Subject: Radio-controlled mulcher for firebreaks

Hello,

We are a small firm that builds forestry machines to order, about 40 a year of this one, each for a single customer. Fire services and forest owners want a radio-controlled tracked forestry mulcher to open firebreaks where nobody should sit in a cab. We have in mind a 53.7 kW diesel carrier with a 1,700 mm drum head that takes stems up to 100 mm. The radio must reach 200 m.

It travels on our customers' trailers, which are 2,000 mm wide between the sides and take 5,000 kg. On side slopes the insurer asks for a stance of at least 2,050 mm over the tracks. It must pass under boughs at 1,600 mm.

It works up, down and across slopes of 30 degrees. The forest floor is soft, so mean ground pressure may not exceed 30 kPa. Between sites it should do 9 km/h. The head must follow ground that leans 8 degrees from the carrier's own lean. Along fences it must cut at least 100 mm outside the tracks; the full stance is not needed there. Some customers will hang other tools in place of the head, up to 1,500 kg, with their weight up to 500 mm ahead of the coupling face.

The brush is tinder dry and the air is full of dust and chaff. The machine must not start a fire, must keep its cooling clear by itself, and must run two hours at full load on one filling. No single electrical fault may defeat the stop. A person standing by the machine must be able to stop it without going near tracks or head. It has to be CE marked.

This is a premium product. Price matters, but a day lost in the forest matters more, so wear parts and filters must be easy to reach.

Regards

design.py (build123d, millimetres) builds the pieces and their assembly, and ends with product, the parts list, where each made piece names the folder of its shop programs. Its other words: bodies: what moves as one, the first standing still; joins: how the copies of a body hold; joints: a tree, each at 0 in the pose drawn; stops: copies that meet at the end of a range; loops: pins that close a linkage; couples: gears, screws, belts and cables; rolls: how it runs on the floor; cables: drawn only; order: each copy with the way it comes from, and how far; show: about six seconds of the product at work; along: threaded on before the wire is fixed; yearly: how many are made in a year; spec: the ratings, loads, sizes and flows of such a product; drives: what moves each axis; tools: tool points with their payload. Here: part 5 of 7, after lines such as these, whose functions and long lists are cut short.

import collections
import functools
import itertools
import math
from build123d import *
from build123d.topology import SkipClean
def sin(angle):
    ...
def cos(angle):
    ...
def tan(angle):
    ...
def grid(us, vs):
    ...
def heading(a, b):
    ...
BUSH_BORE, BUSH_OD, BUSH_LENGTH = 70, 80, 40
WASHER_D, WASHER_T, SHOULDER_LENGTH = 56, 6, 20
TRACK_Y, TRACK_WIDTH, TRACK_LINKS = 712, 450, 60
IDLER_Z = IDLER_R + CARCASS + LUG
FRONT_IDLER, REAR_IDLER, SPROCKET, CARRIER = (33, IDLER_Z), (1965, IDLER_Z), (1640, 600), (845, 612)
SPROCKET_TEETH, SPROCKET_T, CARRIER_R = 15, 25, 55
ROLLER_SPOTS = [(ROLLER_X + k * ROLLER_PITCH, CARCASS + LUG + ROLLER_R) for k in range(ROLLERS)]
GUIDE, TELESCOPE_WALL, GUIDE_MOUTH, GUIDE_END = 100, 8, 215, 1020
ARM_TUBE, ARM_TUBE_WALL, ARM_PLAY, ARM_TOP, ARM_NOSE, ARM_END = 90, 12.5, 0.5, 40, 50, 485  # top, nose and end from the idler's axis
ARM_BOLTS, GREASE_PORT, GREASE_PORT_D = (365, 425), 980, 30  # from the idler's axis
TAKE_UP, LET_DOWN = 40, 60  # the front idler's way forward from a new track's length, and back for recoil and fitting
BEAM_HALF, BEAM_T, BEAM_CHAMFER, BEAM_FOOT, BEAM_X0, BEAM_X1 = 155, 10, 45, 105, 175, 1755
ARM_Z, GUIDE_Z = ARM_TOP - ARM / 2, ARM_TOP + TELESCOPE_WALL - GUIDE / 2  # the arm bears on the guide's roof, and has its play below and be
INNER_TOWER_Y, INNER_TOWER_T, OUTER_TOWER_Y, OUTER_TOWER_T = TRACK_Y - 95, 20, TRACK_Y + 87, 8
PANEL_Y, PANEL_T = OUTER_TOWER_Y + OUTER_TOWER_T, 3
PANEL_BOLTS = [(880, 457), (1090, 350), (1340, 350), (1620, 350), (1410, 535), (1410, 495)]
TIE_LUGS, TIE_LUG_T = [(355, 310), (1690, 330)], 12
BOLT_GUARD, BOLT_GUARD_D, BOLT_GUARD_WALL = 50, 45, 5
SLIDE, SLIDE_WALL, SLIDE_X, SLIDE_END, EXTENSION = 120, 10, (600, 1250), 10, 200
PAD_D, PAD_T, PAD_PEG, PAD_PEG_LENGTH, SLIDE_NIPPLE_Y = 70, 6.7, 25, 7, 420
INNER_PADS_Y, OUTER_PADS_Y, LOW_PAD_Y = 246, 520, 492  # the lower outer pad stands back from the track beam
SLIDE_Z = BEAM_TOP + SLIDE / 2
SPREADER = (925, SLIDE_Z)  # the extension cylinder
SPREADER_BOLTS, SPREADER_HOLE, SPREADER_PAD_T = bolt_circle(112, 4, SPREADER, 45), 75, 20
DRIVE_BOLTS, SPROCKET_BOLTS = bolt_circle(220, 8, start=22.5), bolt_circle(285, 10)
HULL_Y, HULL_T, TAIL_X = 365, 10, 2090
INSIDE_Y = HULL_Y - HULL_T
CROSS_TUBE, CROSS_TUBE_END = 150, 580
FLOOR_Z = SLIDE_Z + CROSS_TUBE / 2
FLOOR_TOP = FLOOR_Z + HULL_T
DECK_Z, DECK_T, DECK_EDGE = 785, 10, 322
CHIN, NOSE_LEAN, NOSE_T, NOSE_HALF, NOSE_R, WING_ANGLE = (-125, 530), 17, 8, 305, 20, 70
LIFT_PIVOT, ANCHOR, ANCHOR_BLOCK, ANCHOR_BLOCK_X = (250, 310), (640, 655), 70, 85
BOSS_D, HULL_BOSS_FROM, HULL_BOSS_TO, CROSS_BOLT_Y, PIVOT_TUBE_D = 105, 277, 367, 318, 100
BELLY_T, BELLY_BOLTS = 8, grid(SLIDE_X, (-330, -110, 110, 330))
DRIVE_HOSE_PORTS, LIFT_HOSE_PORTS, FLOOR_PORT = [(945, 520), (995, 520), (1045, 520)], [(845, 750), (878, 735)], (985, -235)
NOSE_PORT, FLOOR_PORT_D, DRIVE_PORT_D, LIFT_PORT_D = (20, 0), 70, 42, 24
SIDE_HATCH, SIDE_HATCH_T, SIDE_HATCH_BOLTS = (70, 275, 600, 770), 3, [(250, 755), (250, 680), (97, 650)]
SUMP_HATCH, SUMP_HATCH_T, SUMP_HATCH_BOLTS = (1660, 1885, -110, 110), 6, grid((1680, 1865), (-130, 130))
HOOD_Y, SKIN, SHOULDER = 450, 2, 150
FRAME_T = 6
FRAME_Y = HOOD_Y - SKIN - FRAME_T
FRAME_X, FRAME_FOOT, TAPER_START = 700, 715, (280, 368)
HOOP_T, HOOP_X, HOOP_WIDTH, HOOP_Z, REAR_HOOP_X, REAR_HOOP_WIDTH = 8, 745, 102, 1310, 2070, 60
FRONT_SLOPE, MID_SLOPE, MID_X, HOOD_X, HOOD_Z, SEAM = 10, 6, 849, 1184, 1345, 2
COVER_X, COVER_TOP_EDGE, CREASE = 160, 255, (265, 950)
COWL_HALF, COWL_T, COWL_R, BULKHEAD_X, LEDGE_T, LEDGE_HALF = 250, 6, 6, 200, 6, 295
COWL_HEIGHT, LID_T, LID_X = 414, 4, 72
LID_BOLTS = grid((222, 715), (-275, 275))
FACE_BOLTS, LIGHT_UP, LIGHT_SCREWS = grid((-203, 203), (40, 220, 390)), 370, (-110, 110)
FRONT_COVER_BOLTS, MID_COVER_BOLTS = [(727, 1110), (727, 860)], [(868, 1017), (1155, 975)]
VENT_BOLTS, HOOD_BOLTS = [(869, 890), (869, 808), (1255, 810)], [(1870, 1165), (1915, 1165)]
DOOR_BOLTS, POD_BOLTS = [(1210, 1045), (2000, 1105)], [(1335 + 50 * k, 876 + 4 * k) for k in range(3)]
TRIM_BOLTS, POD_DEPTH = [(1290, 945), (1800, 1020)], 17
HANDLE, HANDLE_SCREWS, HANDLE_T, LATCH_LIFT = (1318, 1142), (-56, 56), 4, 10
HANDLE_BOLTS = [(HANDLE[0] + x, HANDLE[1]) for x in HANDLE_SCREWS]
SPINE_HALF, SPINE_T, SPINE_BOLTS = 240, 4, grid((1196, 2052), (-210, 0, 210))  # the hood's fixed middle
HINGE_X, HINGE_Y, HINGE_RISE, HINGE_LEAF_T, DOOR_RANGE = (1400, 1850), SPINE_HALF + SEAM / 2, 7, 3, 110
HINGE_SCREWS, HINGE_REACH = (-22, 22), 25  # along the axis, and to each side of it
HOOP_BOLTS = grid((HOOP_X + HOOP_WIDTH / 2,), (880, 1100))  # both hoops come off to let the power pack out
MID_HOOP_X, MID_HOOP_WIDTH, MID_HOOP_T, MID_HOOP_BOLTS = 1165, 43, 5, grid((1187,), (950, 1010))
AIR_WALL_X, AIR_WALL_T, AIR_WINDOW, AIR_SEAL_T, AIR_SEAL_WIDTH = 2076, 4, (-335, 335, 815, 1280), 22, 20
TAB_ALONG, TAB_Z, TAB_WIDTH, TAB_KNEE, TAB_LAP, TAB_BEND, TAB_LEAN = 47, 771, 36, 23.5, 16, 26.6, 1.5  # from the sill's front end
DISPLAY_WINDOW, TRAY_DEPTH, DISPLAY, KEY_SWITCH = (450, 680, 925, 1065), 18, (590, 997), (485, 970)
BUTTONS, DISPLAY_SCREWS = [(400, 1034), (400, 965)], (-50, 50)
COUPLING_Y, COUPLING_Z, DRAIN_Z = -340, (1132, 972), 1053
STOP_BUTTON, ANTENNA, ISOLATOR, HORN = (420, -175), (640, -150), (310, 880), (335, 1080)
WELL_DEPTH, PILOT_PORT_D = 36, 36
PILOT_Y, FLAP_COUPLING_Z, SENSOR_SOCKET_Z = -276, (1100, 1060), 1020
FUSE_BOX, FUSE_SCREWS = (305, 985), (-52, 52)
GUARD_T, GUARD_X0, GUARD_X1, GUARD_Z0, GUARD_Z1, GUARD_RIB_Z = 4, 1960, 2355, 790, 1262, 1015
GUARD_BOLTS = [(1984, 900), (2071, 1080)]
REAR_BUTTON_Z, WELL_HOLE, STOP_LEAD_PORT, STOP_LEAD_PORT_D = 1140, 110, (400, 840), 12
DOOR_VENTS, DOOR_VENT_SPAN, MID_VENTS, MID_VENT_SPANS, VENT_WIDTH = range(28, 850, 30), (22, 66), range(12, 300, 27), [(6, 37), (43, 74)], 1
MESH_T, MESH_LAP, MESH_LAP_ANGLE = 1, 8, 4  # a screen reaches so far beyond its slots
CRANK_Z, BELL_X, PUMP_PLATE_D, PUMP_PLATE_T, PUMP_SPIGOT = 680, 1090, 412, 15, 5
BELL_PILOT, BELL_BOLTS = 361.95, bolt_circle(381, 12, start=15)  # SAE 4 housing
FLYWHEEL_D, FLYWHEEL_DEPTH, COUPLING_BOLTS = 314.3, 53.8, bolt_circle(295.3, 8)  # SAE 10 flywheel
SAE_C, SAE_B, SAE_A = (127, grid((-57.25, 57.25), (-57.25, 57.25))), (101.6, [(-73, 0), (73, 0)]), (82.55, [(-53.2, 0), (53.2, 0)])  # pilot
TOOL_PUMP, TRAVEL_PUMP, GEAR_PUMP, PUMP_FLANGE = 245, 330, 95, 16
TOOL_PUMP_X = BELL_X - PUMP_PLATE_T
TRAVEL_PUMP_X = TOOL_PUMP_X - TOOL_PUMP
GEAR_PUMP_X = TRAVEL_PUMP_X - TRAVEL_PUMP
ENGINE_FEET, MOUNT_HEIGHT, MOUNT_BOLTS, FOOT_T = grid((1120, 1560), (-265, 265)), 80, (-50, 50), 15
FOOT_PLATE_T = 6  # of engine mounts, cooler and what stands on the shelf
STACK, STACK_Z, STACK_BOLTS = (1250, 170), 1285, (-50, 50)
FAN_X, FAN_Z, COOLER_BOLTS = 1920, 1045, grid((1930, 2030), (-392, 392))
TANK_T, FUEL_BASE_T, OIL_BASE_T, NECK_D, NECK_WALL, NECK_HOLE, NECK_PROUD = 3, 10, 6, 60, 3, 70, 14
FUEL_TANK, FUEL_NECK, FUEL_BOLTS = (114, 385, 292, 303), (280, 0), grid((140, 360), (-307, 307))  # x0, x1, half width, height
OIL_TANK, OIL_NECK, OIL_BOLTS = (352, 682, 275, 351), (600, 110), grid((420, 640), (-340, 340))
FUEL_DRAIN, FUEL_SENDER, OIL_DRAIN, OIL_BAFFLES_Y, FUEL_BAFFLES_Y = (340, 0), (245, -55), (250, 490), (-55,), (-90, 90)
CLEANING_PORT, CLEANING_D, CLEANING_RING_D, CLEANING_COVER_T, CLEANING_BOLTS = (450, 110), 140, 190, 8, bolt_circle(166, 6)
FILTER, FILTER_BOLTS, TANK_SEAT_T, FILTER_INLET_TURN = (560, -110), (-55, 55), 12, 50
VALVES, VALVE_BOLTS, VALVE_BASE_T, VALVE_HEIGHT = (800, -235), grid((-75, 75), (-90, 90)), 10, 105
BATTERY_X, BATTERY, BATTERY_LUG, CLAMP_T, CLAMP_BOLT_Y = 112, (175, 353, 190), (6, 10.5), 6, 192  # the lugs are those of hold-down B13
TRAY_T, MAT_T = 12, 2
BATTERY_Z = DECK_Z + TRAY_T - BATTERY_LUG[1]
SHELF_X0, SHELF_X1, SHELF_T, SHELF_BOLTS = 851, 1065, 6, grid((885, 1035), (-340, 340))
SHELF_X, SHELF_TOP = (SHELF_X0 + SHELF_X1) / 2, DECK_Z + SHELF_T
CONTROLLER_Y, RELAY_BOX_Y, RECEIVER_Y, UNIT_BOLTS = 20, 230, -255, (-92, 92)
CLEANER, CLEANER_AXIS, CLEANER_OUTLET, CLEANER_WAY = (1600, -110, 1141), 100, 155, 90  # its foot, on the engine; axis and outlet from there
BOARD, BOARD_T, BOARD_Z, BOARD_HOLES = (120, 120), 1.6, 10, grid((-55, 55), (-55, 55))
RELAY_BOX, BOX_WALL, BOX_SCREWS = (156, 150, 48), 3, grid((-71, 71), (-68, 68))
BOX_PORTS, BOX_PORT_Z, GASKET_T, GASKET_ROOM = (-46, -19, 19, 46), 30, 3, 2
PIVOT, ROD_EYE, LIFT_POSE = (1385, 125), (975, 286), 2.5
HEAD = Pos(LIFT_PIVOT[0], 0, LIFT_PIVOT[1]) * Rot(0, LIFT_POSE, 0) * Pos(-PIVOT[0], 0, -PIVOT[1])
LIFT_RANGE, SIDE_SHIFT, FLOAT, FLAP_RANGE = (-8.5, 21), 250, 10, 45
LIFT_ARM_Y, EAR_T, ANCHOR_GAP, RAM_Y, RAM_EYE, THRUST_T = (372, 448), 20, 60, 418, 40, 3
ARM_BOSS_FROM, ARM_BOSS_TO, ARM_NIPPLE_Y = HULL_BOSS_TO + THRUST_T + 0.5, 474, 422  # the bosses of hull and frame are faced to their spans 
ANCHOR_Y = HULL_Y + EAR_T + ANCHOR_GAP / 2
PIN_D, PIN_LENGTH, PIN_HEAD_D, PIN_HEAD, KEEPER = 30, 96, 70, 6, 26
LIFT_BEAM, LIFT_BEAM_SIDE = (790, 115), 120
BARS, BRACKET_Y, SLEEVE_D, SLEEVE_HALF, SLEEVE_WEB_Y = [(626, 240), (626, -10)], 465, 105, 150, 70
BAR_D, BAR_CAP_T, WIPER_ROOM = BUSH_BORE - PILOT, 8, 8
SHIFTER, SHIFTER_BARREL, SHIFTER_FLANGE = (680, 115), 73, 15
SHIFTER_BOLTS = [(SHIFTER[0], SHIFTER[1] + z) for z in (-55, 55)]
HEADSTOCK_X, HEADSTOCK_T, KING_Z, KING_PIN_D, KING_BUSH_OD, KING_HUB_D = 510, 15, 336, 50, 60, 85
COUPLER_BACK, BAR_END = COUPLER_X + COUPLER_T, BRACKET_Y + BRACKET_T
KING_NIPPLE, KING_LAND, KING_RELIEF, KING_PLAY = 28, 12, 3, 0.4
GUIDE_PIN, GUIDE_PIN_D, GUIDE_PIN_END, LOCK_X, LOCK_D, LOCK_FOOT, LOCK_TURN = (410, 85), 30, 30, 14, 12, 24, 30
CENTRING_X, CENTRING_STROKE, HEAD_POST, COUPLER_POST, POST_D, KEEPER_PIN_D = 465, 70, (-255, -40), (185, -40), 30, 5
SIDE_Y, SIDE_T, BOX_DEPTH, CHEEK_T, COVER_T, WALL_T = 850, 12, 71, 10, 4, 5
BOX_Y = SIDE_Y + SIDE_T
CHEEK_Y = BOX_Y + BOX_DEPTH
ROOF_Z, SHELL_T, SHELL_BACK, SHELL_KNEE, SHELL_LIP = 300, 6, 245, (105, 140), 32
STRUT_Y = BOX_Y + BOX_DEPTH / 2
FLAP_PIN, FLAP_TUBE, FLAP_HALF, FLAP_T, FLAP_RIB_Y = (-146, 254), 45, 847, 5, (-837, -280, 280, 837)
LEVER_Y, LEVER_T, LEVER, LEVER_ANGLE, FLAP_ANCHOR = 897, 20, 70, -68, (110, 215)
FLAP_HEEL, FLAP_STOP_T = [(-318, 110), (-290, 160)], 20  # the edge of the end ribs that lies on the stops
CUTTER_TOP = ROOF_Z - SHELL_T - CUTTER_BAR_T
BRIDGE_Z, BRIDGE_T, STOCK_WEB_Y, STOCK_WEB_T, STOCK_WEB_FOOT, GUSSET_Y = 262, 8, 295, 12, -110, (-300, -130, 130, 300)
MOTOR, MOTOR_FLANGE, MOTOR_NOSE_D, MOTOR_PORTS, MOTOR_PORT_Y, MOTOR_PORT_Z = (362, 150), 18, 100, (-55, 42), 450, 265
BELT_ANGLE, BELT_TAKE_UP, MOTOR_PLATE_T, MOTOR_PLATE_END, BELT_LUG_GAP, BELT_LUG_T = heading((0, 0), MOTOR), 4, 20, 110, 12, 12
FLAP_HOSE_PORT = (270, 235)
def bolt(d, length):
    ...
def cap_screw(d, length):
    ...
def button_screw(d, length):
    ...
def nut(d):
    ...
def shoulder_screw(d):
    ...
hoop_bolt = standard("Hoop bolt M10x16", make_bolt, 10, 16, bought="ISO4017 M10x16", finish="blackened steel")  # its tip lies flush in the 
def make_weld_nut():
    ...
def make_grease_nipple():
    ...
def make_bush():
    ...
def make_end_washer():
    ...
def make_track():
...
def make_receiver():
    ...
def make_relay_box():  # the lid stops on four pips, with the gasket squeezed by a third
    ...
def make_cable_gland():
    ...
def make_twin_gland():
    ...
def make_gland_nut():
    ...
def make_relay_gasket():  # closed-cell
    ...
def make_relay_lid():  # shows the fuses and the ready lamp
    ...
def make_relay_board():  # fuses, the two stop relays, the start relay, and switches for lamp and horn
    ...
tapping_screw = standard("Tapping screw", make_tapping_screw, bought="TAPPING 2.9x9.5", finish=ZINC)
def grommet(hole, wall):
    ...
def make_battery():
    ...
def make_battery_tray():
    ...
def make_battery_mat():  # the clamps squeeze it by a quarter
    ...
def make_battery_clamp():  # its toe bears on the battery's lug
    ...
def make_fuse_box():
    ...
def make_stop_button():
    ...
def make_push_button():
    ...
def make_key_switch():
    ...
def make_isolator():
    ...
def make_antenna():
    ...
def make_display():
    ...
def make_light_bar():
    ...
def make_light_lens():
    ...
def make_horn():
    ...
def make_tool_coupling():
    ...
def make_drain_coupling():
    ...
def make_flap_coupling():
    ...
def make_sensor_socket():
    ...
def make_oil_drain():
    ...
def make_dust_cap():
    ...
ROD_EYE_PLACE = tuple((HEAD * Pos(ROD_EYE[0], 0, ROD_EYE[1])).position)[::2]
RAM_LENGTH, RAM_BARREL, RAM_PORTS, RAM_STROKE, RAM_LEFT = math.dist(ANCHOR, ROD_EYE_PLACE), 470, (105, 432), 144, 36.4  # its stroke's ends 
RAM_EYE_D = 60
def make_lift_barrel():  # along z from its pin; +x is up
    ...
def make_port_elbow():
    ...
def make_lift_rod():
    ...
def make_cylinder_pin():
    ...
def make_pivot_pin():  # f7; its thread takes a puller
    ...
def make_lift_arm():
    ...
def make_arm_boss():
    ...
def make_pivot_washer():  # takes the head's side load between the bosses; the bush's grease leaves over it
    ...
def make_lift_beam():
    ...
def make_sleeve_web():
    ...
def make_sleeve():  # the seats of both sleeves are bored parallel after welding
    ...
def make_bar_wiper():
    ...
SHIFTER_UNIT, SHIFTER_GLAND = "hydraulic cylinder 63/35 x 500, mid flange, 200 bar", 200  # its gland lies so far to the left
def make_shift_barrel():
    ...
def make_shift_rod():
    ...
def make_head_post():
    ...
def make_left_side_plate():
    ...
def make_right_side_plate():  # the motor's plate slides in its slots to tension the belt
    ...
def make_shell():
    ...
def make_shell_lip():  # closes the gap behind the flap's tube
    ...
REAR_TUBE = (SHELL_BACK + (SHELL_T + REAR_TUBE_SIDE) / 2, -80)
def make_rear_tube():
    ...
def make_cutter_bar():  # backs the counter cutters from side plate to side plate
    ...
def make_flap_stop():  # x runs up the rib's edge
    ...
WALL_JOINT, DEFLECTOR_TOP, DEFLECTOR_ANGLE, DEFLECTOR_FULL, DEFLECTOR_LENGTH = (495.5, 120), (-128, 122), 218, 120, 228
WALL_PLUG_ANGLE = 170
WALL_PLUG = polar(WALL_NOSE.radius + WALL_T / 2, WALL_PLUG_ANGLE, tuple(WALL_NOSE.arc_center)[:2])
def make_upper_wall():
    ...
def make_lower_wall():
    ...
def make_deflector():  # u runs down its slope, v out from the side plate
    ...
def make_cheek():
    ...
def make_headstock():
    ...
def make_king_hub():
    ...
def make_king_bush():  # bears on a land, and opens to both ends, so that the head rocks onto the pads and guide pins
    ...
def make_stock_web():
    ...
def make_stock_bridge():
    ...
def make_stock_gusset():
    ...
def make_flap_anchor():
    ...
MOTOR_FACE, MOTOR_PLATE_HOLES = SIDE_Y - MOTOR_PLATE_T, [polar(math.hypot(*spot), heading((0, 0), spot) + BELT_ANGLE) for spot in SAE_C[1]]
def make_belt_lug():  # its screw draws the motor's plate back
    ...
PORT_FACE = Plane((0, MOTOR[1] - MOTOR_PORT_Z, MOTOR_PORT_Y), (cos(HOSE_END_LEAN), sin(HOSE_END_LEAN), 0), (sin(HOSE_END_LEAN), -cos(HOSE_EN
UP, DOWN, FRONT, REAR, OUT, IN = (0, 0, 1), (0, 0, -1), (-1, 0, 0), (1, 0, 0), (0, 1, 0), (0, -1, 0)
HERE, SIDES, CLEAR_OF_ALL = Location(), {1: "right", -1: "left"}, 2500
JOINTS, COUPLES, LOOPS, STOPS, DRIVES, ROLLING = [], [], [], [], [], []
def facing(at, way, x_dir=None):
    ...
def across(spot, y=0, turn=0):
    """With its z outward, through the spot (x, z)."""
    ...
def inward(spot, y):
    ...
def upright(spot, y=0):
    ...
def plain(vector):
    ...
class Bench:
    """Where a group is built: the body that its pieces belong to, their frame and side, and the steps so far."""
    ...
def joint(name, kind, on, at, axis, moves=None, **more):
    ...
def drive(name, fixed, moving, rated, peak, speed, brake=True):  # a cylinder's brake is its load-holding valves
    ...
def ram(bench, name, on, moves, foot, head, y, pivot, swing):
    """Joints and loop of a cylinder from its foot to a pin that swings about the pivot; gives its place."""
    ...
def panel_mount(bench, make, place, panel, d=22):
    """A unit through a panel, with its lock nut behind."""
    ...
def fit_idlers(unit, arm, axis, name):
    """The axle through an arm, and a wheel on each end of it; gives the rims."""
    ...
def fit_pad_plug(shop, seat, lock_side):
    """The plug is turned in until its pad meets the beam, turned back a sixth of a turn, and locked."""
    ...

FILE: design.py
def track_unit(shop, side):
    hand = SIDES[side]
    frame, driven = Bench("track unit", f"{hand} track frame", side=side), f"{hand} drive"
    beam = frame.put(make_track_beam, Pos(0, TRACK_Y, 0))
    front, rear = upright(FRONT_IDLER, TRACK_Y), upright(REAR_IDLER, TRACK_Y) * Rot(0, 0, 180)
    guide = frame.put(make_front_guide, front * Pos(0, 0, GUIDE_Z), way=DOWN, travel=250, weld=beam)
    frame.put(make_guide_stop, front * Pos(GUIDE_END, 0, ARM_Z), way=DOWN, travel=250, weld=guide)
    rear_arm = frame.put(make_rear_arm, rear * Pos(0, 0, GUIDE_Z), way=DOWN, travel=250, weld=beam)
    frame.put(make_arm_saddle, Pos(BEAM_X1, TRACK_Y, 0), way=DOWN, travel=250, weld=beam + rear_arm)
    slides = frame.put(make_slide_beam, *(Pos(x, (OUTER_TOWER_Y + SLIDE_END) / 2, SLIDE_Z) for x in SLIDE_X), travel=200, weld=beam)
    frame.put(make_inner_tower, Pos(0, INNER_TOWER_Y + INNER_TOWER_T / 2, 0), travel=200, weld=beam + slides)
    tower = frame.put(make_outer_tower, Pos(0, OUTER_TOWER_Y + OUTER_TOWER_T / 2, 0), way=OUT, travel=200, weld=beam + slides)
    frame.put(make_guide_cover, Pos(0, TRACK_Y, 0), travel=200, weld=beam)
    leg = TRACK_Y + BEAM_HALF
    frame.put(make_tie_lug, *(upright(spot, leg + TIE_LUG_T / 2) for spot in TIE_LUGS), way=OUT, travel=100, weld=beam)
    frame.put(make_bolt_guard, *(across(spot, leg) for spot in ROLLER_SPOTS), travel=100, weld=beam)
    frame.put(make_bolt_guard, across(CARRIER, PANEL_Y), travel=100, weld=tower)

    sprung, gland = f"{hand} idler arm", front * facing((GUIDE_END - TENSIONER_LENGTH, 0, ARM_Z), FRONT, UP)
    tensioner = frame.put(make_tensioner, gland, travel=1000) + frame.with_it(make_tensioner_plunger, gland, body=sprung)
    frame.screw(bolt(12, 25), front * facing((GUIDE_END + BEAM_T, 0, ARM_Z), REAR))
    unit = frame.aside("idler unit", sprung)
    wheels = fit_idlers(unit, unit.put(make_idler_arm, front * Pos(0, 0, ARM_Z)), front, f"{hand} front")
    frame.take(unit, FRONT, 500)
    frame.put(shoulder_screw(12), *(front * Pos(x, 0, ARM_TOP) for x in ARM_BOLTS), travel=200, body=sprung)  # their heads stay 1.5 clear of the beam
    wheels |= fit_idlers(frame, rear_arm, rear, f"{hand} rear")
    joint(f"{hand} idler recoil", "slide", frame.body, frame.point(FRONT_IDLER[0], TRACK_Y, IDLER_Z), REAR, sprung, range=[0, LET_DOWN],
          holds_by=tensioner)  # the taut track stops it in front; the grease cylinder has its take-up in hand for when that stretches
    ROLLING.extend([body, *rim] for body, rim in wheels.items() if "outer" in body)
    for k, spot in enumerate(ROLLER_SPOTS, 1):
        body = f"{hand} roller {k}"
        wheels[body] = frame.put(make_roller, across(spot, TRACK_Y), way=DOWN, travel=200, body=body)
        frame.with_it(make_roller_axle, across(spot, TRACK_Y))
        frame.screw(cap_screw(20, 40), across(spot, leg), inward(spot, TRACK_Y - BEAM_HALF), travel=BOLT_GUARD + 45)
        joint(body, "hinge", frame.body, frame.point(spot[0], TRACK_Y, spot[1]), IN)
    body, middle = f"{hand} carrier roller", across(CARRIER, TRACK_Y - CARRIER_OFFSET)
    wheels[body] = frame.put(make_carrier_roller, middle, way=UP, travel=250, body=body)
    frame.with_it(make_carrier_axle, middle)
    frame.screw(bolt(16, 50), inward(CARRIER, INNER_TOWER_Y))
    frame.screw(cap_screw(16, 40), across(CARRIER, PANEL_Y), travel=BOLT_GUARD + 45)
    joint(body, "hinge", frame.body, frame.point(CARRIER[0], TRACK_Y, CARRIER[1]), IN)

    flange = across(SPROCKET, INNER_TOWER_Y + INNER_TOWER_T)
    motor = frame.put(make_travel_motor, flange, travel=500)
    drum = frame.with_it(make_drive_drum, flange, body=driven)
    frame.screw(bolt(16, 40), *(flange * Pos(x, y, -INNER_TOWER_T) * Rot(180, 0, 0) for x, y in DRIVE_BOLTS), travel=200)
    sprocket = frame.put(make_sprocket, flange * Pos(0, 0, SPROCKET_SEAT), travel=300, body=driven)
    frame.screw(cap_screw(16, 45), *(flange * Pos(x, y, SPROCKET_SEAT + SPROCKET_T) for x, y in SPROCKET_BOLTS), travel=250, washer="M16",
                body=driven)

    shop = shop.on(side)
    for k, x in enumerate(SLIDE_X, 1):
        roof = on_cross_tube(x, INNER_PADS_Y, 0) * Pos(0, 0, -TELESCOPE_WALL) * Rot(180, 0, 0)
        shop.put(make_wear_pad, roof, path=[(0, 0, -25), (0, CROSS_TUBE_END - INNER_PADS_Y + PAD_D, 0)], press=[f"{make_cross_tube.title}-{k}"])
        for y, turn in SET_PADS:
            fit_pad_plug(shop, on_cross_tube(x, y, turn), lock_end(y))
        shop.put(make_grease_nipple, Pos(x, SLIDE_NIPPLE_Y, FLOOR_Z), travel=20)
    gland = across(SPREADER, HULL_Y + SPREADER_FLANGE)
    barrel = shop.put(make_extension_barrel, gland, travel=400)
    rod = shop.with_it(make_extension_rod, gland, body=frame.body)
    shop.screw(bolt(12, 40), *(across(spot, HULL_Y + SPREADER_FLANGE) for spot in SPREADER_BOLTS))
    shop.take(frame, OUT, 700)
    shop = shop.on(body=frame.body)
    shop.put(make_end_washer, gland * Pos(0, 0, SPREADER_TIP), travel=300)
    shop.screw(bolt(16, 35), gland * Pos(0, 0, SPREADER_TIP + WASHER_T), travel=300)
    shop.put(make_track_panel, Pos(0, PANEL_Y + PANEL_T / 2, 0), path=[(0, BOLT_GUARD + 4, 0), (-330, 0, 0), (0, 300, 0)])
    shop.screw(button_screw(8, 12), *(across(spot, PANEL_Y + PANEL_T) for spot in PANEL_BOLTS))
    track = shop.wind_on(make_track, Pos(0, TRACK_Y, 0))  # it is endless, and is levered on with the tensioner let down

    joint(f"{hand} extension", "slide", "hull", frame.point(SPREADER[0], HULL_Y, SLIDE_Z), frame.way(OUT), frame.body, range=[0, EXTENSION])
    joint(driven, "hinge", frame.body, frame.point(SPROCKET[0], TRACK_Y, SPROCKET[1]), IN)
    COUPLES.extend({"follows": body, "drive": driven, "between": wheel + sprocket, "belt": track[0]} for body, wheel in wheels.items())
    drive(f"{hand} extension", barrel, rod, 40000, 43000, 40)  # 200 bar on the ring side
    drive(driven, motor, drum, 3800, 5500, 763)  # 10.3 km/h


def fit_belly_plate(shop):  # it goes on when the plugs of the stirrups are set
    shop.put(make_belly_plate, way=DOWN, travel=300)
    shop.screw(bolt(8, 16), *(facing((x, y, SLIDE_Z - CROSS_TUBE / 2 - BELLY_T), DOWN) for x, y in BELLY_BOLTS))


# ---------------------------------------------------------------- hull and power pack, put together
SILL = Pos(*TAPER_START) * Rot(0, 0, SILL_ANGLE)


def lock_end(y):
    """The way along y that a plug's set screw is reached from."""
    return 1 if y > HULL_Y else -1


def weld_collars(bench, x, tube, floor):
    cheeks = collections.defaultdict(list)
    for y, turn in SET_PADS:
        seat = on_cross_tube(x, y, turn)
        place = seat if lock_end(y) == bench.side else seat * Rot(0, 0, 180)
        if turn % 180:
            cheeks[lock_end(y)] += bench.put(make_collar_cheek, place, travel=40, weld=tube + floor * (y < HULL_Y))
        else:
            bench.put(make_collar_bridge, place, travel=40, weld=tube + cheeks[lock_end(y)])


def weld_hull(shop):
    floor = shop.put(make_hull_floor)
    sides = [bench.put(make_hull_side, Pos(0, HULL_Y - HULL_T / 2, 0), way=OUT, travel=100, weld=floor) for bench in shop.both_sides()]
    tub = sum(sides, [])
    tubes = shop.put(make_cross_tube, *(Pos(x, 0, SLIDE_Z) for x in SLIDE_X), way=OUT, travel=1000, weld=tub + floor)
    nose = shop.put(make_nose_plate, way=UP, travel=300, weld=tub + floor)
    tail = shop.put(make_tail_plate, Pos(TAIL_X, 0, 0), way=REAR, travel=100, weld=tub + floor)
    deck = shop.put(make_nose_deck, Pos(0, 0, DECK_Z), travel=100, weld=tub + nose)
    shop.put(make_battery_tray, Pos(BATTERY_X, 0, DECK_Z), travel=100, weld=deck)
    cowl = shop.put(make_cowl, travel=100, weld=deck)
    frames, bosses, rails = [], [], []
    for bench, wall in zip(shop.both_sides(), sides):
        bosses += bench.put(make_pivot_boss, across(LIFT_PIVOT), travel=120, weld=wall)
        bench.put(make_extension_pad, Pos(0, INSIDE_Y - SPREADER_PAD_T / 2, 0), way=DOWN, travel=200, weld=wall + floor + tubes)
        ear = bench.put(make_anchor_plate, upright(ANCHOR, HULL_Y + EAR_T / 2), way=OUT, travel=300, weld=wall)
        for x, tube in zip(SLIDE_X, tubes):
            weld_collars(bench, x, [tube], floor)
        spacer = bench.put(make_anchor_block, upright(ANCHOR, ANCHOR_Y) * Pos(ANCHOR_BLOCK_X, 0, 0), way=OUT, travel=300, weld=ear)
        bench.put(make_anchor_ear, upright(ANCHOR, ANCHOR_Y + (ANCHOR_GAP + EAR_T) / 2), way=OUT, travel=300, weld=spacer)
        rail = bench.put(make_deck_rail, across((0, DECK_Z - DECK_T / 2)), way=UP, travel=500, weld=wall + deck)
        rails += rail
        bench.put(make_sill, SILL * Pos(0, FRAME_T / 2, 0), way=OUT, travel=300, weld=rail)
        frames += bench.put(make_side_frame, Pos(0, FRAME_Y + FRAME_T / 2, 0), way=OUT, travel=200, weld=rail)
    shop.put(make_pivot_tube, across(LIFT_PIVOT), way=DOWN, travel=150, weld=bosses)
    bulkhead_place = Pos(BULKHEAD_X + FRAME_T / 2, 0, 0)
    bulkheads = shop.put(make_right_bulkhead, bulkhead_place, travel=500, weld=deck + cowl) + shop.put(make_coupling_bulkhead,
            bulkhead_place * Rot(0, 0, 180), travel=500, weld=deck + cowl)
    shop.put(make_cowl_top, travel=100, weld=cowl + bulkheads)
    wall = shop.put(make_cooler_bulkhead, Pos(AIR_WALL_X, 0, 0), travel=600, weld=rails + tail)
    shop.put(make_rear_ledge, Pos(0, 0, HOOD_Z - SPINE_T), travel=100, weld=wall)
    hoop = shop.put(make_rear_hoop, Pos(REAR_HOOP_X, 0, 0), travel=300, weld=frames + wall)
    shop.put(make_tail_panel, Pos(REAR_HOOP_X + REAR_HOOP_WIDTH - GUARD_T, 0, 0), way=REAR, travel=100, weld=hoop)

    on_ramp = Pos(NOSE_PORT[0], NOSE_PORT[1], CHIN[1] - (NOSE_PORT[0] - CHIN[0]) * tan(NOSE_LEAN)) * Rot(0, NOSE_LEAN, 0)
    shop.put(grommet(FLOOR_PORT_D, HULL_T), Pos(*FLOOR_PORT, FLOOR_TOP), on_ramp, travel=20, snap=floor)
    shop.put(make_cooler_seal, Pos(AIR_WALL_X, 0, 0), way=FRONT, travel=100, glue=wall)
    shop.put(grommet(STOP_LEAD_PORT_D, AIR_WALL_T), facing((AIR_WALL_X, *STOP_LEAD_PORT), FRONT), travel=20, snap=wall)
    shop.put(make_nose_screen, Pos(BULKHEAD_X + FRAME_T + MESH_T / 2, 0, 0) * Rot(0, 0, -90), way=REAR, travel=30, glue=bulkheads[1:])
    for bench, wall in zip(shop.both_sides(), sides):
        for d, spots in ((DRIVE_PORT_D, DRIVE_HOSE_PORTS), (LIFT_PORT_D, LIFT_HOSE_PORTS)):
            bench.put(grommet(d, HULL_T), *(across(spot, HULL_Y) for spot in spots), travel=20, snap=wall)


def tank_unit(shop, tank, z, top, make_base, make_shell, walls, make_neck, neck, make_baffle, baffles):
    bench, (x0, x1, _, high) = shop.aside("tank"), tank
    base, inside = bench.put(make_base, Pos(0, 0, z)), top - high
    plates = [name for make, x in zip(walls, (x0 + TANK_T, x1 - TANK_T)) for name in bench.put(make, Pos(x, 0, inside), travel=400, weld=base)]
    bench.put(make_baffle, *(Pos(0, y, inside) for y in baffles), travel=400, weld=base + plates)
    shell = bench.put(make_shell, Pos(0, 0, inside), travel=400, weld=base + plates)
    bench.put(make_neck, Pos(*neck, top), travel=100, weld=shell)
    return bench, shell, plates


FUEL_SENDER_SEAT, CLEANING_SEAT = Pos(*FUEL_SENDER, FUEL_TANK_TOP + TANK_SEAT_T), Pos(*CLEANING_PORT, OIL_TANK_TOP + TANK_SEAT_T)

def fit_power_pack(shop):
    fuel_tank, shell, _ = tank_unit(shop, FUEL_TANK, FLOOR_TOP, FUEL_TANK_TOP, make_fuel_tank_base, make_fuel_tank_shell, [make_fuel_tank_end] * 2,
                                    make_fuel_neck, FUEL_NECK, make_fuel_tank_baffle, FUEL_BAFFLES_Y)
    fuel_tank.put(make_dip_tube, *(Pos(*port, FUEL_TANK_TOP) for port in FUEL_PORTS), travel=320, weld=shell)
    fuel_tank.put(make_sender_boss, Pos(*FUEL_SENDER, FUEL_TANK_TOP), travel=50, weld=shell)
    fuel_tank.put(make_level_sender, FUEL_SENDER_SEAT, travel=320)
    shop.take(fuel_tank, path=[(135, 0, 0), (0, 0, 1000)])
    shop.screw(bolt(10, 20), *(facing((x, y, FLOOR_Z), DOWN) for x, y in FUEL_BOLTS))
    shop.put(make_drain_plug, facing((*FUEL_DRAIN, FLOOR_TOP), DOWN), travel=60)
    fuses = facing((BULKHEAD_X + FRAME_T, *FUSE_BOX), REAR, OUT)
    shop.put(make_fuse_box, fuses, way=OUT, travel=300)
    shop.screw(cap_screw(6, 12), *(fuses * Pos(0, y, FOOT_PLATE_T) for y in FUSE_SCREWS))
    panel_mount(shop, make_isolator, facing((BULKHEAD_X, *ISOLATOR), FRONT), FRAME_T)
    panel_mount(shop, make_horn, facing((BULKHEAD_X, *HORN), FRONT), FRAME_T)
    for make, z, d in ((make_tool_coupling, COUPLING_Z[0], 36), (make_drain_coupling, DRAIN_Z, 27), (make_tool_coupling, COUPLING_Z[1], 36)):
        panel_mount(shop, make, facing((BULKHEAD_X, COUPLING_Y, z), FRONT, OUT), FRAME_T, d)
    for make, z in zip((make_flap_coupling, make_flap_coupling, make_sensor_socket), (*FLAP_COUPLING_Z, SENSOR_SOCKET_Z)):
        panel_mount(shop, make, facing((BULKHEAD_X, PILOT_Y, z), FRONT, UP), FRAME_T)
    panel_mount(shop, make_oil_drain, facing((TAIL_X, *OIL_DRAIN), REAR), HULL_T)

    def under_rail(side):
        return [(0, 0, 150), (0, -100 * side, 0), (0, 0, 1000)]

    valves = Pos(*VALVES, FLOOR_TOP)
    shop.put(make_valve_block, valves, path=under_rail(-1))
    shop.screw(bolt(10, 20), *(valves * Pos(x, y, VALVE_BASE_T) for x, y in VALVE_BOLTS), path=under_rail(-1))
    for side in SIDES:
        feet = [Pos(x, y, FLOOR_TOP) for x, y in ENGINE_FEET if y * side > 0]
        shop.put(make_engine_mount, *feet, path=under_rail(side))
        shop.screw(bolt(10, 16), *(foot * Pos(0, y, FOOT_PLATE_T) for foot in feet for y in MOUNT_BOLTS), path=under_rail(side))

    def on_crank(x, spots, way=FRONT):
        return [facing((x, y, CRANK_Z + z), way) for y, z in spots]

    pack, pump_unit, bell = shop.aside("power pack"), shop.aside("tool pump"), Pos(BELL_X, 0, CRANK_Z)
    pump_unit.put(make_pump_plate, bell)
    pump_unit.put(make_tool_pump, Pos(TOOL_PUMP_X, 0, CRANK_Z), way=FRONT, travel=100)
    pump_unit.screw(bolt(12, 55), *on_crank(BELL_X + PUMP_SPIGOT, SAE_C[1], REAR))
    for bench in pump_unit.both_sides():  # an open spanner holds the nuts
        bench.put(nut(12), *on_crank(TOOL_PUMP_X - PUMP_FLANGE, SAE_C[1][2:]), path=[(-22, 0, 0), (0, 250, 0)])
    pack.put(make_engine, bell)
    pack.put(make_flywheel_coupling, bell, way=FRONT, travel=100)
    pack.screw(cap_screw(10, 30), *on_crank(BELL_X + FLYWHEEL_DEPTH - 10, COUPLING_BOLTS), travel=80)
    pack.take(pump_unit, FRONT, 100)
    pack.screw(bolt(10, 35), *on_crank(TOOL_PUMP_X, BELL_BOLTS))
    pack.put(make_travel_pump, Pos(TRAVEL_PUMP_X, 0, CRANK_Z), way=FRONT, travel=100)
    pack.screw(cap_screw(12, 35), *on_crank(TRAVEL_PUMP_X - PUMP_FLANGE, SAE_B[1]), travel=400)
    pack.put(make_gear_pump, Pos(GEAR_PUMP_X, 0, CRANK_Z), way=FRONT, travel=100)
    pack.screw(bolt(10, 30), *on_crank(GEAR_PUMP_X - PUMP_FLANGE, SAE_A[1]))
    pack.put(make_spark_arrester, Pos(*STACK, STACK_Z), travel=50)
    pack.screw(cap_screw(8, 20), *(Pos(STACK[0], STACK[1] + y, STACK_Z + 8) for y in STACK_BOLTS))
    pack.put(make_air_cleaner, Pos(CLEANER), travel=50)
    pack.screw(cap_screw(6, 16), *(Pos(CLEANER) * Pos(x, 0, FOOT_PLATE_T) for x in UNIT_BOLTS))
    shop.take(pack, UP, 1000)
    shop.screw(bolt(16, 40), *(Pos(x, y, CRANK_Z + FOOT_Z + FOOT_T) for x, y in ENGINE_FEET))

    hoop = shop.aside("front hoop")
    hoop.put(make_hoop_ledge, way=FRONT, travel=200, weld=hoop.put(make_front_hoop, Pos(HOOP_X, 0, 0)))
    shop.take(hoop, UP, 700)
    shop.put(make_mid_hoop, travel=500)
    for bench in shop.both_sides():
        bench.screw(hoop_bolt, *(inward(spot, FRAME_Y) for spot in HOOP_BOLTS), washer="M10", path=[(0, -40, 0), (-200, 0, 0), (0, 0, 700)])
        bench.screw(cap_screw(6, 12), *(inward(spot, FRAME_Y - MID_HOOP_T) for spot in MID_HOOP_BOLTS), washer="M6",
                    path=[(0, -25, 0), (-80, 0, 0), (0, 0, 700)])

    oil_tank, shell, walls = tank_unit(shop, OIL_TANK, DECK_Z, OIL_TANK_TOP, make_oil_tank_base, make_oil_tank_shell,
                                       [make_oil_tank_front, make_oil_tank_back], make_oil_neck, OIL_NECK, make_oil_tank_baffle, OIL_BAFFLES_Y)
    oil_tank.put(make_filter_seat, Pos(*FILTER, OIL_TANK_TOP), travel=150, weld=shell)
    oil_tank.put(make_cleaning_ring, Pos(*CLEANING_PORT, OIL_TANK_TOP), travel=150, weld=shell)
    oil_tank.put(make_tank_socket, *(facing((OIL_BACK_X, y, DECK_Z + OIL_BASE_T + z), REAR) for y, z in OIL_PORTS), travel=30, weld=walls[-1:])
    oil_tank.put(make_cleaning_cover, CLEANING_SEAT, travel=150)
    oil_tank.screw(bolt(8, 16), *(CLEANING_SEAT * Pos(x, y, CLEANING_COVER_T) for x, y in CLEANING_BOLTS))
    oil_tank.put(make_level_sender, CLEANING_SEAT * Pos(0, 0, CLEANING_COVER_T), travel=320)
    shop.take(oil_tank, path=[(0, 0, 20), (-12, 0, 0), (0, 0, 700)])
    shop.screw(bolt(10, 16), *(Pos(x, y, DECK_Z + OIL_BASE_T) for x, y in OIL_BOLTS))
    shop.put(make_return_filter, FILTER_SEAT, travel=400)
    shop.screw(cap_screw(8, 20), *(FILTER_SEAT * Pos(0, y, 9) for y in FILTER_BOLTS))

    cooler = shop.put(make_cooler, Pos(FAN_X, 0, FAN_Z), path=[(-25, 0, 0), (0, 0, 700)])
    fan = shop.with_it(make_fan, Pos(FAN_X, 0, FAN_Z), body="fan")
    shop.screw(bolt(10, 16), *(Pos(x, y, DECK_Z + FOOT_PLATE_T) for x, y in COOLER_BOLTS))
    joint("fan", "hinge", "hull", [FAN_X, 0, FAN_Z], REAR)
    drive("fan", cooler, fan, 15, 22, 15600, brake=False)  # 2,600 rpm


def fit_shelf(shop):
    box, seat = shop.aside("relay box"), Pos(SHELF_X, RELAY_BOX_Y, SHELF_TOP)
    box.put(make_relay_box, seat)
    supply, *others = (seat * facing((end * RELAY_BOX[0] / 2, y, BOX_PORT_Z), (end, 0, 0), UP) for end in (-1, 1) for y in BOX_PORTS[::-1])
    box.put(make_twin_gland, supply, travel=15)
    box.put(make_cable_gland, *others, travel=15)
    box.put(make_gland_nut, *(port * Pos(0, 0, -BOX_WALL) * Rot(180, 0, 0) for port in (supply, *others)), travel=10)
    box.put(make_relay_board, seat * Pos(0, 0, BOARD_Z), travel=60)
    box.put(tapping_screw, *(seat * Pos(x, y, BOARD_Z + BOARD_T) for x, y in BOARD_HOLES), travel=60)
    box.put(make_relay_gasket, seat * Pos(0, 0, RELAY_BOX[2] - GASKET_ROOM), travel=20)
    box.put(make_relay_lid, seat * Pos(0, 0, RELAY_BOX[2]), travel=20)
    box.put(tapping_screw, *(seat * Pos(x, y, RELAY_BOX[2] + BOX_WALL) for x, y in BOX_SCREWS), travel=20)
    shelf = shop.aside("shelf")
    shelf.put(make_shelf, Pos(0, 0, DECK_Z))
    shelf.take(box, UP, 100)
    for make, y in ((make_controller, CONTROLLER_Y), (make_receiver, RECEIVER_Y)):
        shelf.put(make, Pos(SHELF_X, y, SHELF_TOP), travel=100)
    shelf.screw(cap_screw(6, 12), *(Pos(SHELF_X + x, y, SHELF_TOP + FOOT_PLATE_T)
                                    for x, y in grid(UNIT_BOLTS, (CONTROLLER_Y, RELAY_BOX_Y, RECEIVER_Y))))
    shop.take(shelf, UP, 700)
    shop.screw(bolt(10, 16), *(Pos(x, y, SHELF_TOP) for x, y in SHELF_BOLTS))


def on_shoulder(arch_plane, top, span):
    """The place of a screen in the right shoulder of an arch."""
    return arch_plane.location * Pos(HOOD_Y - SHOULDER, top - SHOULDER, 0) * Rot(0, 0, sum(span) / 2)


def fit_hood_door(bench, make):
    name = f"{SIDES[bench.side]} hood door"
    door, axes = bench.aside("hood door", name), [facing((x, HINGE_Y, HOOD_Z + HINGE_RISE), UP, OUT) for x in HINGE_X]
    door.put(make_door_screen, on_shoulder(Plane.YZ.offset(HOOD_X), HOOD_Z, DOOR_VENT_SPAN), way=(0, -1, -1), travel=60, glue=door.put(make))
    wings = door.put(make_hinge_wing, *axes, travel=30)
    bases = door.with_it(make_hinge_base, *axes, body="hull")
    screws = [Pos(x + along, HINGE_Y, HOOD_Z) for x, along in grid(HINGE_X, HINGE_SCREWS)]
    door.screw(button_screw(6, 12), *(spot * Pos(0, HINGE_REACH, HINGE_LEAF_T) for spot in screws))
    door.put(nut(6), *(spot * facing((0, HINGE_REACH, -SKIN), DOWN) for spot in screws), travel=30)
    latch = door.put(make_handle, across(HANDLE, HOOD_Y, -90), path=[(0, 0, 5), (0, 60, 0)])
    latch += door.with_it(make_latch_bar, across(HANDLE, HOOD_Y, -90), body=f"{SIDES[bench.side]} latch")
    door.screw(button_screw(6, 16), *(across(spot, HOOD_Y + HANDLE_T) for spot in HANDLE_BOLTS))
    door.put(nut(6), *(inward(spot, HOOD_Y - SKIN) for spot in HANDLE_BOLTS), travel=30)
    door.put(make_door_guide, Pos(0, FRAME_Y + FRAME_T / 2, 0), way=IN, travel=30)
    door.screw(button_screw(6, 8), *(across(spot, HOOD_Y) for spot in HOOD_BOLTS))
    bench.take(door, UP, 400)
    bench.screw(button_screw(6, 8), *(spot * Pos(0, -HINGE_REACH, HINGE_LEAF_T) for spot in screws))
    joint(name, "hinge", "hull", bench.point(*axes[0].position), (bench.side, 0, 0), range=[0, DOOR_RANGE], holds_by=wings[:1] + bases[:1],
          after={f"{SIDES[bench.side]} latch": LATCH_LIFT})
    joint(f"{SIDES[bench.side]} latch", "slide", name, bench.point(HANDLE[0], HOOD_Y, HANDLE[1]), UP, range=[0, LATCH_LIFT], holds_by=latch)
    STOPS.append({"joint": name, "at": DOOR_RANGE, "between": wings[:1] + bases[:1]})


NOSE_WELL, REAR_WELL = FRONT_TOP.location * Pos(*on_top(*STOP_BUTTON)), facing((GUARD_X1 - GUARD_T, 0, REAR_BUTTON_Z), REAR, OUT)


def fit_stop_button(bench, well, plate):
    bench.put(make_button_well, well, way=-Plane(well).z_dir, travel=100, weld=plate)
    panel_mount(bench, make_stop_button, well * Pos(0, 0, TANK_T - WELL_DEPTH), TANK_T)


def fit_covers(shop):
    cover_screw, skin = button_screw(6, 8), Pos(0, HOOD_Y - SKIN / 2, 0)
    shop.put(make_battery_mat, Pos(BATTERY_X, 0, DECK_Z), path=[(0, 0, 60), (-500, 0, 0)], glue=[f"{make_nose_deck.title}-1"])
    shop.put(make_battery, Pos(BATTERY_X, 0, BATTERY_Z), path=[(0, 0, 40), (-500, 0, 0)])  # through the window behind the nose panel
    for bench in shop.both_sides():
        bench.put(make_battery_clamp, Pos(BATTERY_X, 0, DECK_Z + TRAY_T) * Rot(0, 0, 90), path=[(0, 8, 0), (0, 0, 200), (0, -100, 0), (-300, 0, 0)])
        bench.screw(bolt(8, 16), Pos(BATTERY_X, CLAMP_BOLT_Y, DECK_Z + TRAY_T + CLAMP_T), travel=500)
        bench.put(make_side_hatch, Pos(0, HULL_Y + SIDE_HATCH_T / 2, 0), path=[(0, 5, 0), (0, 0, 150), (0, 300, 0)])
        bench.screw(bolt(8, 12), *(across(spot, HULL_Y + SIDE_HATCH_T) for spot in SIDE_HATCH_BOLTS))
    shop.put(make_sump_hatch, Pos(0, 0, FLOOR_Z), way=DOWN, travel=300)
    shop.screw(bolt(10, 16), *(facing((x, y, FLOOR_Z - SUMP_HATCH_T), DOWN) for x, y in SUMP_HATCH_BOLTS))

    guard = shop.aside("radiator guard")
    grille = guard.put(make_radiator_guard)
    guard.put(make_guard_rib, Pos(0, 0, GUARD_RIB_Z), way=REAR, travel=350, weld=grille)
    guard.put(make_guard_lid, Pos(0, 0, GUARD_Z0 - GUARD_T), Pos(0, 0, GUARD_Z1), way=REAR, travel=350, weld=grille)
    for bench in guard.both_sides():
        bench.put(make_weld_nut, *(inward(spot, FRAME_Y - GUARD_T) for spot in GUARD_BOLTS), travel=20, weld=grille)
    fit_stop_button(guard, REAR_WELL, grille)  # reached from behind the machine, clear of tracks and head
    shop.take(guard, REAR, 300)

    nose, outside = shop.aside("nose panel"), COWL_FACE.location * Pos(0, 0, -SKIN)
    nose.put(make_nose_panel)
    lamp = nose.put(make_light_bar, outside * Pos(0, LIGHT_UP, 0) * Rot(180, 0, 0), travel=50)
    nose.with_it(make_light_lens, outside * Pos(0, LIGHT_UP, 0) * Rot(180, 0, 0), glue=lamp)
    nose.screw(cap_screw(6, 12), *(COWL_FACE.location * Pos(y, LIGHT_UP, 0) for y in LIGHT_SCREWS))
    shop.take(nose, -COWL_FACE.z_dir, 300)
    shop.screw(cover_screw, *(outside * Pos(*spot) * Rot(180, 0, 0) for spot in FACE_BOLTS))

    console = shop.aside("left front cover")
    cover = console.put(make_left_front_cover)
    console.put(make_display_tray, way=OUT, travel=300, weld=cover)
    console.put(make_cover_lip, Pos(COVER_X, 0, 0) * Rot(0, 0, 180), way=FRONT, travel=50, weld=cover)
    console, floor, tab = console.on(-1), HOOD_Y - TRAY_DEPTH, SILL * across((TAB_ALONG, TAB_Z), FRAME_T, 90 + TAB_LEAN)
    console.put(make_cover_tab, tab, travel=50, weld=cover)
    for spot in BUTTONS:
        panel_mount(console, make_push_button, across(spot, HOOD_Y), SKIN)
    panel_mount(console, make_key_switch, across(KEY_SWITCH, floor), SKIN)
    console.put(make_display, across(DISPLAY, floor), travel=60)
    console.screw(cap_screw(5, 10), *(inward((DISPLAY[0] + x, DISPLAY[1]), floor - SKIN) for x in DISPLAY_SCREWS))
    shop.take(console, IN, 700)
    right = shop.aside("right front cover")
    right.put(make_cover_tab, tab, travel=50, weld=right.put(make_right_front_cover))
    shop.take(right, OUT, 700)

    lid = shop.aside("nose lid")
    plate = lid.put(make_nose_lid)
    fit_stop_button(lid, NOSE_WELL, plate)
    panel_mount(lid, make_antenna, FRONT_TOP.location * Pos(*on_top(*ANTENNA, LID_T)), LID_T)
    lid.put(make_neck_grommet, *(FRONT_TOP.location * Pos(*on_top(*neck)) for neck in (FUEL_NECK, OIL_NECK)), travel=20, snap=plate)
    shop.take(lid, UP, 300)
    shop.screw(button_screw(6, 12), *(FRONT_TOP.location * Pos(*on_top(*spot, LID_T)) for spot in LID_BOLTS))
    for make, neck, top in ((make_fuel_neck, FUEL_NECK, FUEL_NECK_TOP), (make_oil_neck, OIL_NECK, OIL_NECK_TOP)):
        shop.put(make_filler_cap, Pos(*neck, top), travel=300, press=[f"{make.title}-1"])

    mid = shop.aside("mid cover")
    cover = mid.put(make_mid_cover)
    for bench in mid.both_sides():
        bench.put(make_mid_screen, on_shoulder(MID_ARCH, 0, MID_VENT_SPAN), way=(0, -1, -1), travel=60, glue=cover)
    shop.take(mid, UP, 500)
    shop.put(make_hood, travel=400)
    shop.screw(button_screw(6, 12), *(Pos(x, y, HOOD_Z) for x, y in SPINE_BOLTS))
    for bench, make in zip(shop.both_sides(), (make_right_hood_door, make_left_hood_door)):
        fit_hood_door(bench, make)
    for bench, make_pod, make_trim in zip(shop.both_sides(), (make_right_pod, make_left_pod), (make_right_trim, make_left_trim)):
        for make_panel, make_screen in ((make_vent_panel, make_vent_screen), (make_side_door, make_side_screen)):
            panel = bench.aside("side panel")
            panel.put(make_screen, Pos(0, HOOD_Y - SKIN - MESH_T / 2, 0), way=IN, travel=20, glue=panel.put(make_panel, skin))
            bench.take(panel, OUT, 600)
        bench.screw(cover_screw, *(across(spot, HOOD_Y) for spot in (*FRONT_COVER_BOLTS, *MID_COVER_BOLTS, *VENT_BOLTS, *DOOR_BOLTS)))
        bench.screw(cover_screw, tab * Pos(0, 0, SKIN))
        bench.screw(bolt(8, 16), *(across(spot, FRAME_Y + FRAME_T) for spot in GUARD_BOLTS))
        pod, face = bench.aside("pod"), HOOD_Y + POD_DEPTH
        case = pod.put(make_pod)
        pod.put(make_pod_block, Pos(0, (HOOD_Y + face - SKIN) / 2, 0), way=IN, travel=50, weld=case)
        pod.put(make_trim, way=OUT, travel=50)
        pod.screw(button_screw(6, 12), *(across(spot, face + SKIN) for spot in TRIM_BOLTS))
        pod.put(nut(6), *(inward(spot, face - SKIN) for spot in TRIM_BOLTS), travel=30)
        bench.take(pod, OUT, 600)
        bench.screw(button_screw(6, 25), *(across(spot, face) for spot in POD_BOLTS))
    for name, cap in DUST_CAPS.items():
        shop.put(make_dust_cap, cap, way=IN, travel=700, body=name)
        joint(name, "ball", "hull", plain((cap * CAP_EYE).position), UP, slack=True)


DUST_CAPS = {f"dust cap {k}": Pos(x, -402, z) * Rot(0, tilt, 0) for k, (x, z, tilt) in enumerate(((30, 860, 88), (-25, 680, 65), (58, 718, 65)), 1)}
CAP_EYE = Pos(-28, 0, 21)


# ---------------------------------------------------------------- lift frame, put together
def pin_ram(bench, seat):
    bench.put(make_cylinder_pin, seat, travel=200)
    bench.screw(bolt(8, 20), seat * Pos(-KEEPER, 0, PIN_HEAD), travel=200)


def fit_lift(shop):
    cylinders = []
    for bench in shop.both_sides():
        name = f"{SIDES[bench.side]} lift"
        place = ram(bench, name, "hull", "lift frame", ANCHOR, ROD_EYE_PLACE, RAM_Y, LIFT_PIVOT, LIFT_RANGE)
        unit = bench.aside("lift cylinder", f"{name} barrel")
        cylinders.append((unit.put(make_lift_barrel, place), unit.with_it(make_lift_rod, place, body=f"{name} rod")))
        unit.put(make_port_elbow, *(place * Pos(0, 0, z) for z in RAM_PORTS), way=Plane(place).x_dir, travel=20)
        for z, part in ((0, "barrel"), (RAM_LENGTH, "rod")):
            unit.put(make_grease_nipple, place * facing((RAM_EYE_D / 2, 0, z), REAR), travel=20, body=f"{name} {part}")
        bench.take(unit, Plane(place).z_dir, 900)
        pin_ram(bench, inward(ANCHOR, HULL_Y))  # from inside, so that nothing stands out toward the track

    frame = Bench("lift frame", "lift frame", HEAD)
    beam = frame.put(make_lift_beam, upright(LIFT_BEAM))
    webs = [name for bench in frame.both_sides() for name in bench.put(make_sleeve_web, Pos(0, SLEEVE_WEB_Y + EAR_T / 2, 0), way=OUT,
            travel=450, weld=beam)]
    sleeves = frame.put(make_sleeve, *(across(bar, 0, 90) for bar in BARS), travel=400, weld=webs)
    frame.put(make_grease_nipple, *(Pos(x, 0, z + SLEEVE_D / 2) for x, z in BARS), travel=20)
    for bench in frame.both_sides():
        arms = [name for y in LIFT_ARM_Y for name in bench.put(make_lift_arm, Pos(0, y + EAR_T / 2, 0), way=OUT, travel=150, weld=beam)]
        boss = bench.put(make_arm_boss, across(PIVOT, 0, 90), travel=150, weld=arms)
        bench.put(make_grease_nipple, Pos(PIVOT[0], ARM_NIPPLE_Y, PIVOT[1] + BOSS_D / 2), travel=40)
        bench.put(make_bush, across(PIVOT, ARM_BOSS_TO - BUSH_LENGTH), inward(PIVOT, ARM_BOSS_FROM + BUSH_LENGTH), travel=60, press=boss)
        for sleeve, bar in zip(sleeves, BARS):
            bench.put(make_bush, across(bar, SLEEVE_HALF - WIPER_ROOM - BUSH_LENGTH), travel=400, press=[sleeve])
            bench.put(make_bar_wiper, across(bar, SLEEVE_HALF - WIPER_ROOM), travel=400, press=[sleeve])
    left = frame.on(-1)
    shifter = left.put(make_shift_barrel, across(SHIFTER, SHIFTER_GLAND), travel=900)
    shifter_rod = left.with_it(make_shift_rod, across(SHIFTER, SHIFTER_GLAND), body="coupler")
    left.screw(cap_screw(12, 35), *(across(spot, SLEEVE_WEB_Y + EAR_T + SHIFTER_FLANGE) for spot in SHIFTER_BOLTS))

    shop.take(frame, FRONT, 800)
    for bench in shop.both_sides():
        bench.put(make_pivot_washer, across(LIFT_PIVOT, HULL_BOSS_TO), way=DOWN, travel=150)
        bench.put(make_pivot_pin, across(LIFT_PIVOT), travel=200)
        bench.screw(bolt(12, 120), facing((LIFT_PIVOT[0] - BOSS_D / 2, CROSS_BOLT_Y, LIFT_PIVOT[1]), FRONT))
        bench.put(nut(12), facing((LIFT_PIVOT[0] + BOSS_D / 2, CROSS_BOLT_Y, LIFT_PIVOT[1]), REAR), travel=20)
        pin_ram(bench.on(body="lift frame", frame=HEAD), across(ROD_EYE, LIFT_ARM_Y[1] + EAR_T))

    joint("lift", "hinge", "hull", [LIFT_PIVOT[0], 0, LIFT_PIVOT[1]], OUT, "lift frame", range=list(LIFT_RANGE))
    joint("side shift", "slide", "lift frame", frame.point(BARS[0][0], 0, SHIFTER[1]), OUT, "coupler", range=[-SIDE_SHIFT, SIDE_SHIFT],
          after={"lift": 4})  # with the skids off the ground
    # Both cylinders pull, at 250 and 280 bar on a lever of 258 (227 at the bottom, 326 at the top); only one is named
    drive("lift", *cylinders[0], 27000, 30000, 8)
    drive("side shift", shifter, shifter_rod, 40000, 43000, 60)  # 200 bar on the ring side; a port relief holds the full bore to 138


# ---------------------------------------------------------------- head and coupler, put together
GUIDE_PINS = [facing((COUPLER_BACK, side * GUIDE_PIN[0], GUIDE_PIN[1]), REAR, OUT) for side in SIDES]
CENTRING_POSTS = [facing((CENTRING_X, *spot), FRONT, DOWN) for spot in (HEAD_POST, COUPLER_POST)]
PORT_SEATS = [across(MOTOR) * PORT_FACE.location * Pos(port, 0, 0) for port in MOTOR_PORTS]
MOTOR_PLATE = across(MOTOR, MOTOR_FACE, BELT_ANGLE)

def weld_housing(head):
    shell = head.put(make_shell)
    lip = head.put(make_shell_lip, Pos(FLAP_PIN[0] + FLAP_TUBE / 2 + 3, 0, ROOF_Z - SHELL_T - SHELL_LIP), way=DOWN, travel=500, weld=shell)
    bar = head.put(make_cutter_bar, Pos(0, 0, CUTTER_TOP), way=DOWN, travel=500, weld=shell)
    tube = head.put(make_rear_tube, upright(REAR_TUBE), way=REAR, travel=200, weld=shell)
    webs = head.put(make_stock_web, *(Pos(0, side * STOCK_WEB_Y, 0) for side in SIDES), way=REAR, travel=300, weld=shell + tube)
    bridge = head.put(make_stock_bridge, Pos(0, 0, BRIDGE_Z), travel=100, weld=shell + webs)
    stock = head.put(make_headstock, Pos(HEADSTOCK_X, 0, 0), way=REAR, travel=100, weld=bridge + webs)
    head.put(make_stock_gusset, *(Pos(HEADSTOCK_X, y, BRIDGE_Z + BRIDGE_T) for y in GUSSET_Y), travel=200, weld=bridge + stock)
    king = facing((HEADSTOCK_X + HEADSTOCK_T, 0, KING_Z), FRONT, OUT)
    hub = head.put(make_king_hub, king, way=REAR, travel=60, weld=stock)
    head.put(make_head_post, CENTRING_POSTS[0], way=REAR, travel=100, weld=stock)
    head.put(make_king_bush, king, way=REAR, travel=60, press=hub)
    head.put(make_grease_nipple, king * facing((KING_HUB_D / 2, 0, KING_NIPPLE), REAR), travel=20)
    stops = []
    for bench, make in zip(head.both_sides(), (make_right_side_plate, make_left_side_plate)):
        plate = bench.put(make, Pos(0, SIDE_Y + SIDE_T / 2, 0), way=OUT, travel=100, weld=shell + lip + bar + tube)
        stops += bench.put(make_flap_stop, upright(FLAP_HEEL[0], SIDE_Y - FLAP_STOP_T / 2) * Rot(0, -heading(*FLAP_HEEL), 0), way=FRONT, travel=100,
                           weld=plate)
        walls = [name for make in (make_upper_wall, make_lower_wall) for name in bench.put(make, Pos(0, STRUT_Y, 0), way=OUT, travel=100, weld=plate)]
        walls += bench.put(make_deflector, across(DEFLECTOR_TOP, BOX_Y, DEFLECTOR_ANGLE), travel=100, weld=plate)
        if bench.side < 0:
            bench.put(make_flap_anchor, across(FLAP_ANCHOR, BOX_Y), travel=100, weld=plate)
            bench.put(grommet(PILOT_PORT_D, SIDE_T), across(FLAP_HOSE_PORT, BOX_Y), travel=20, snap=plate)
        else:
            bench.put(make_belt_lug, MOTOR_PLATE * Pos(MOTOR_PLATE_END + BELT_LUG_GAP, 0, 0), way=REAR, travel=100, weld=plate)
        bench.put(make_cheek, Pos(0, CHEEK_Y + CHEEK_T / 2, 0), way=OUT, travel=100, weld=walls)
        bench.screw(bolt(8, 12), facing((WALL_PLUG[0], STRUT_Y, WALL_PLUG[1]), (cos(WALL_PLUG_ANGLE), 0, sin(WALL_PLUG_ANGLE))))
    return stock, stops
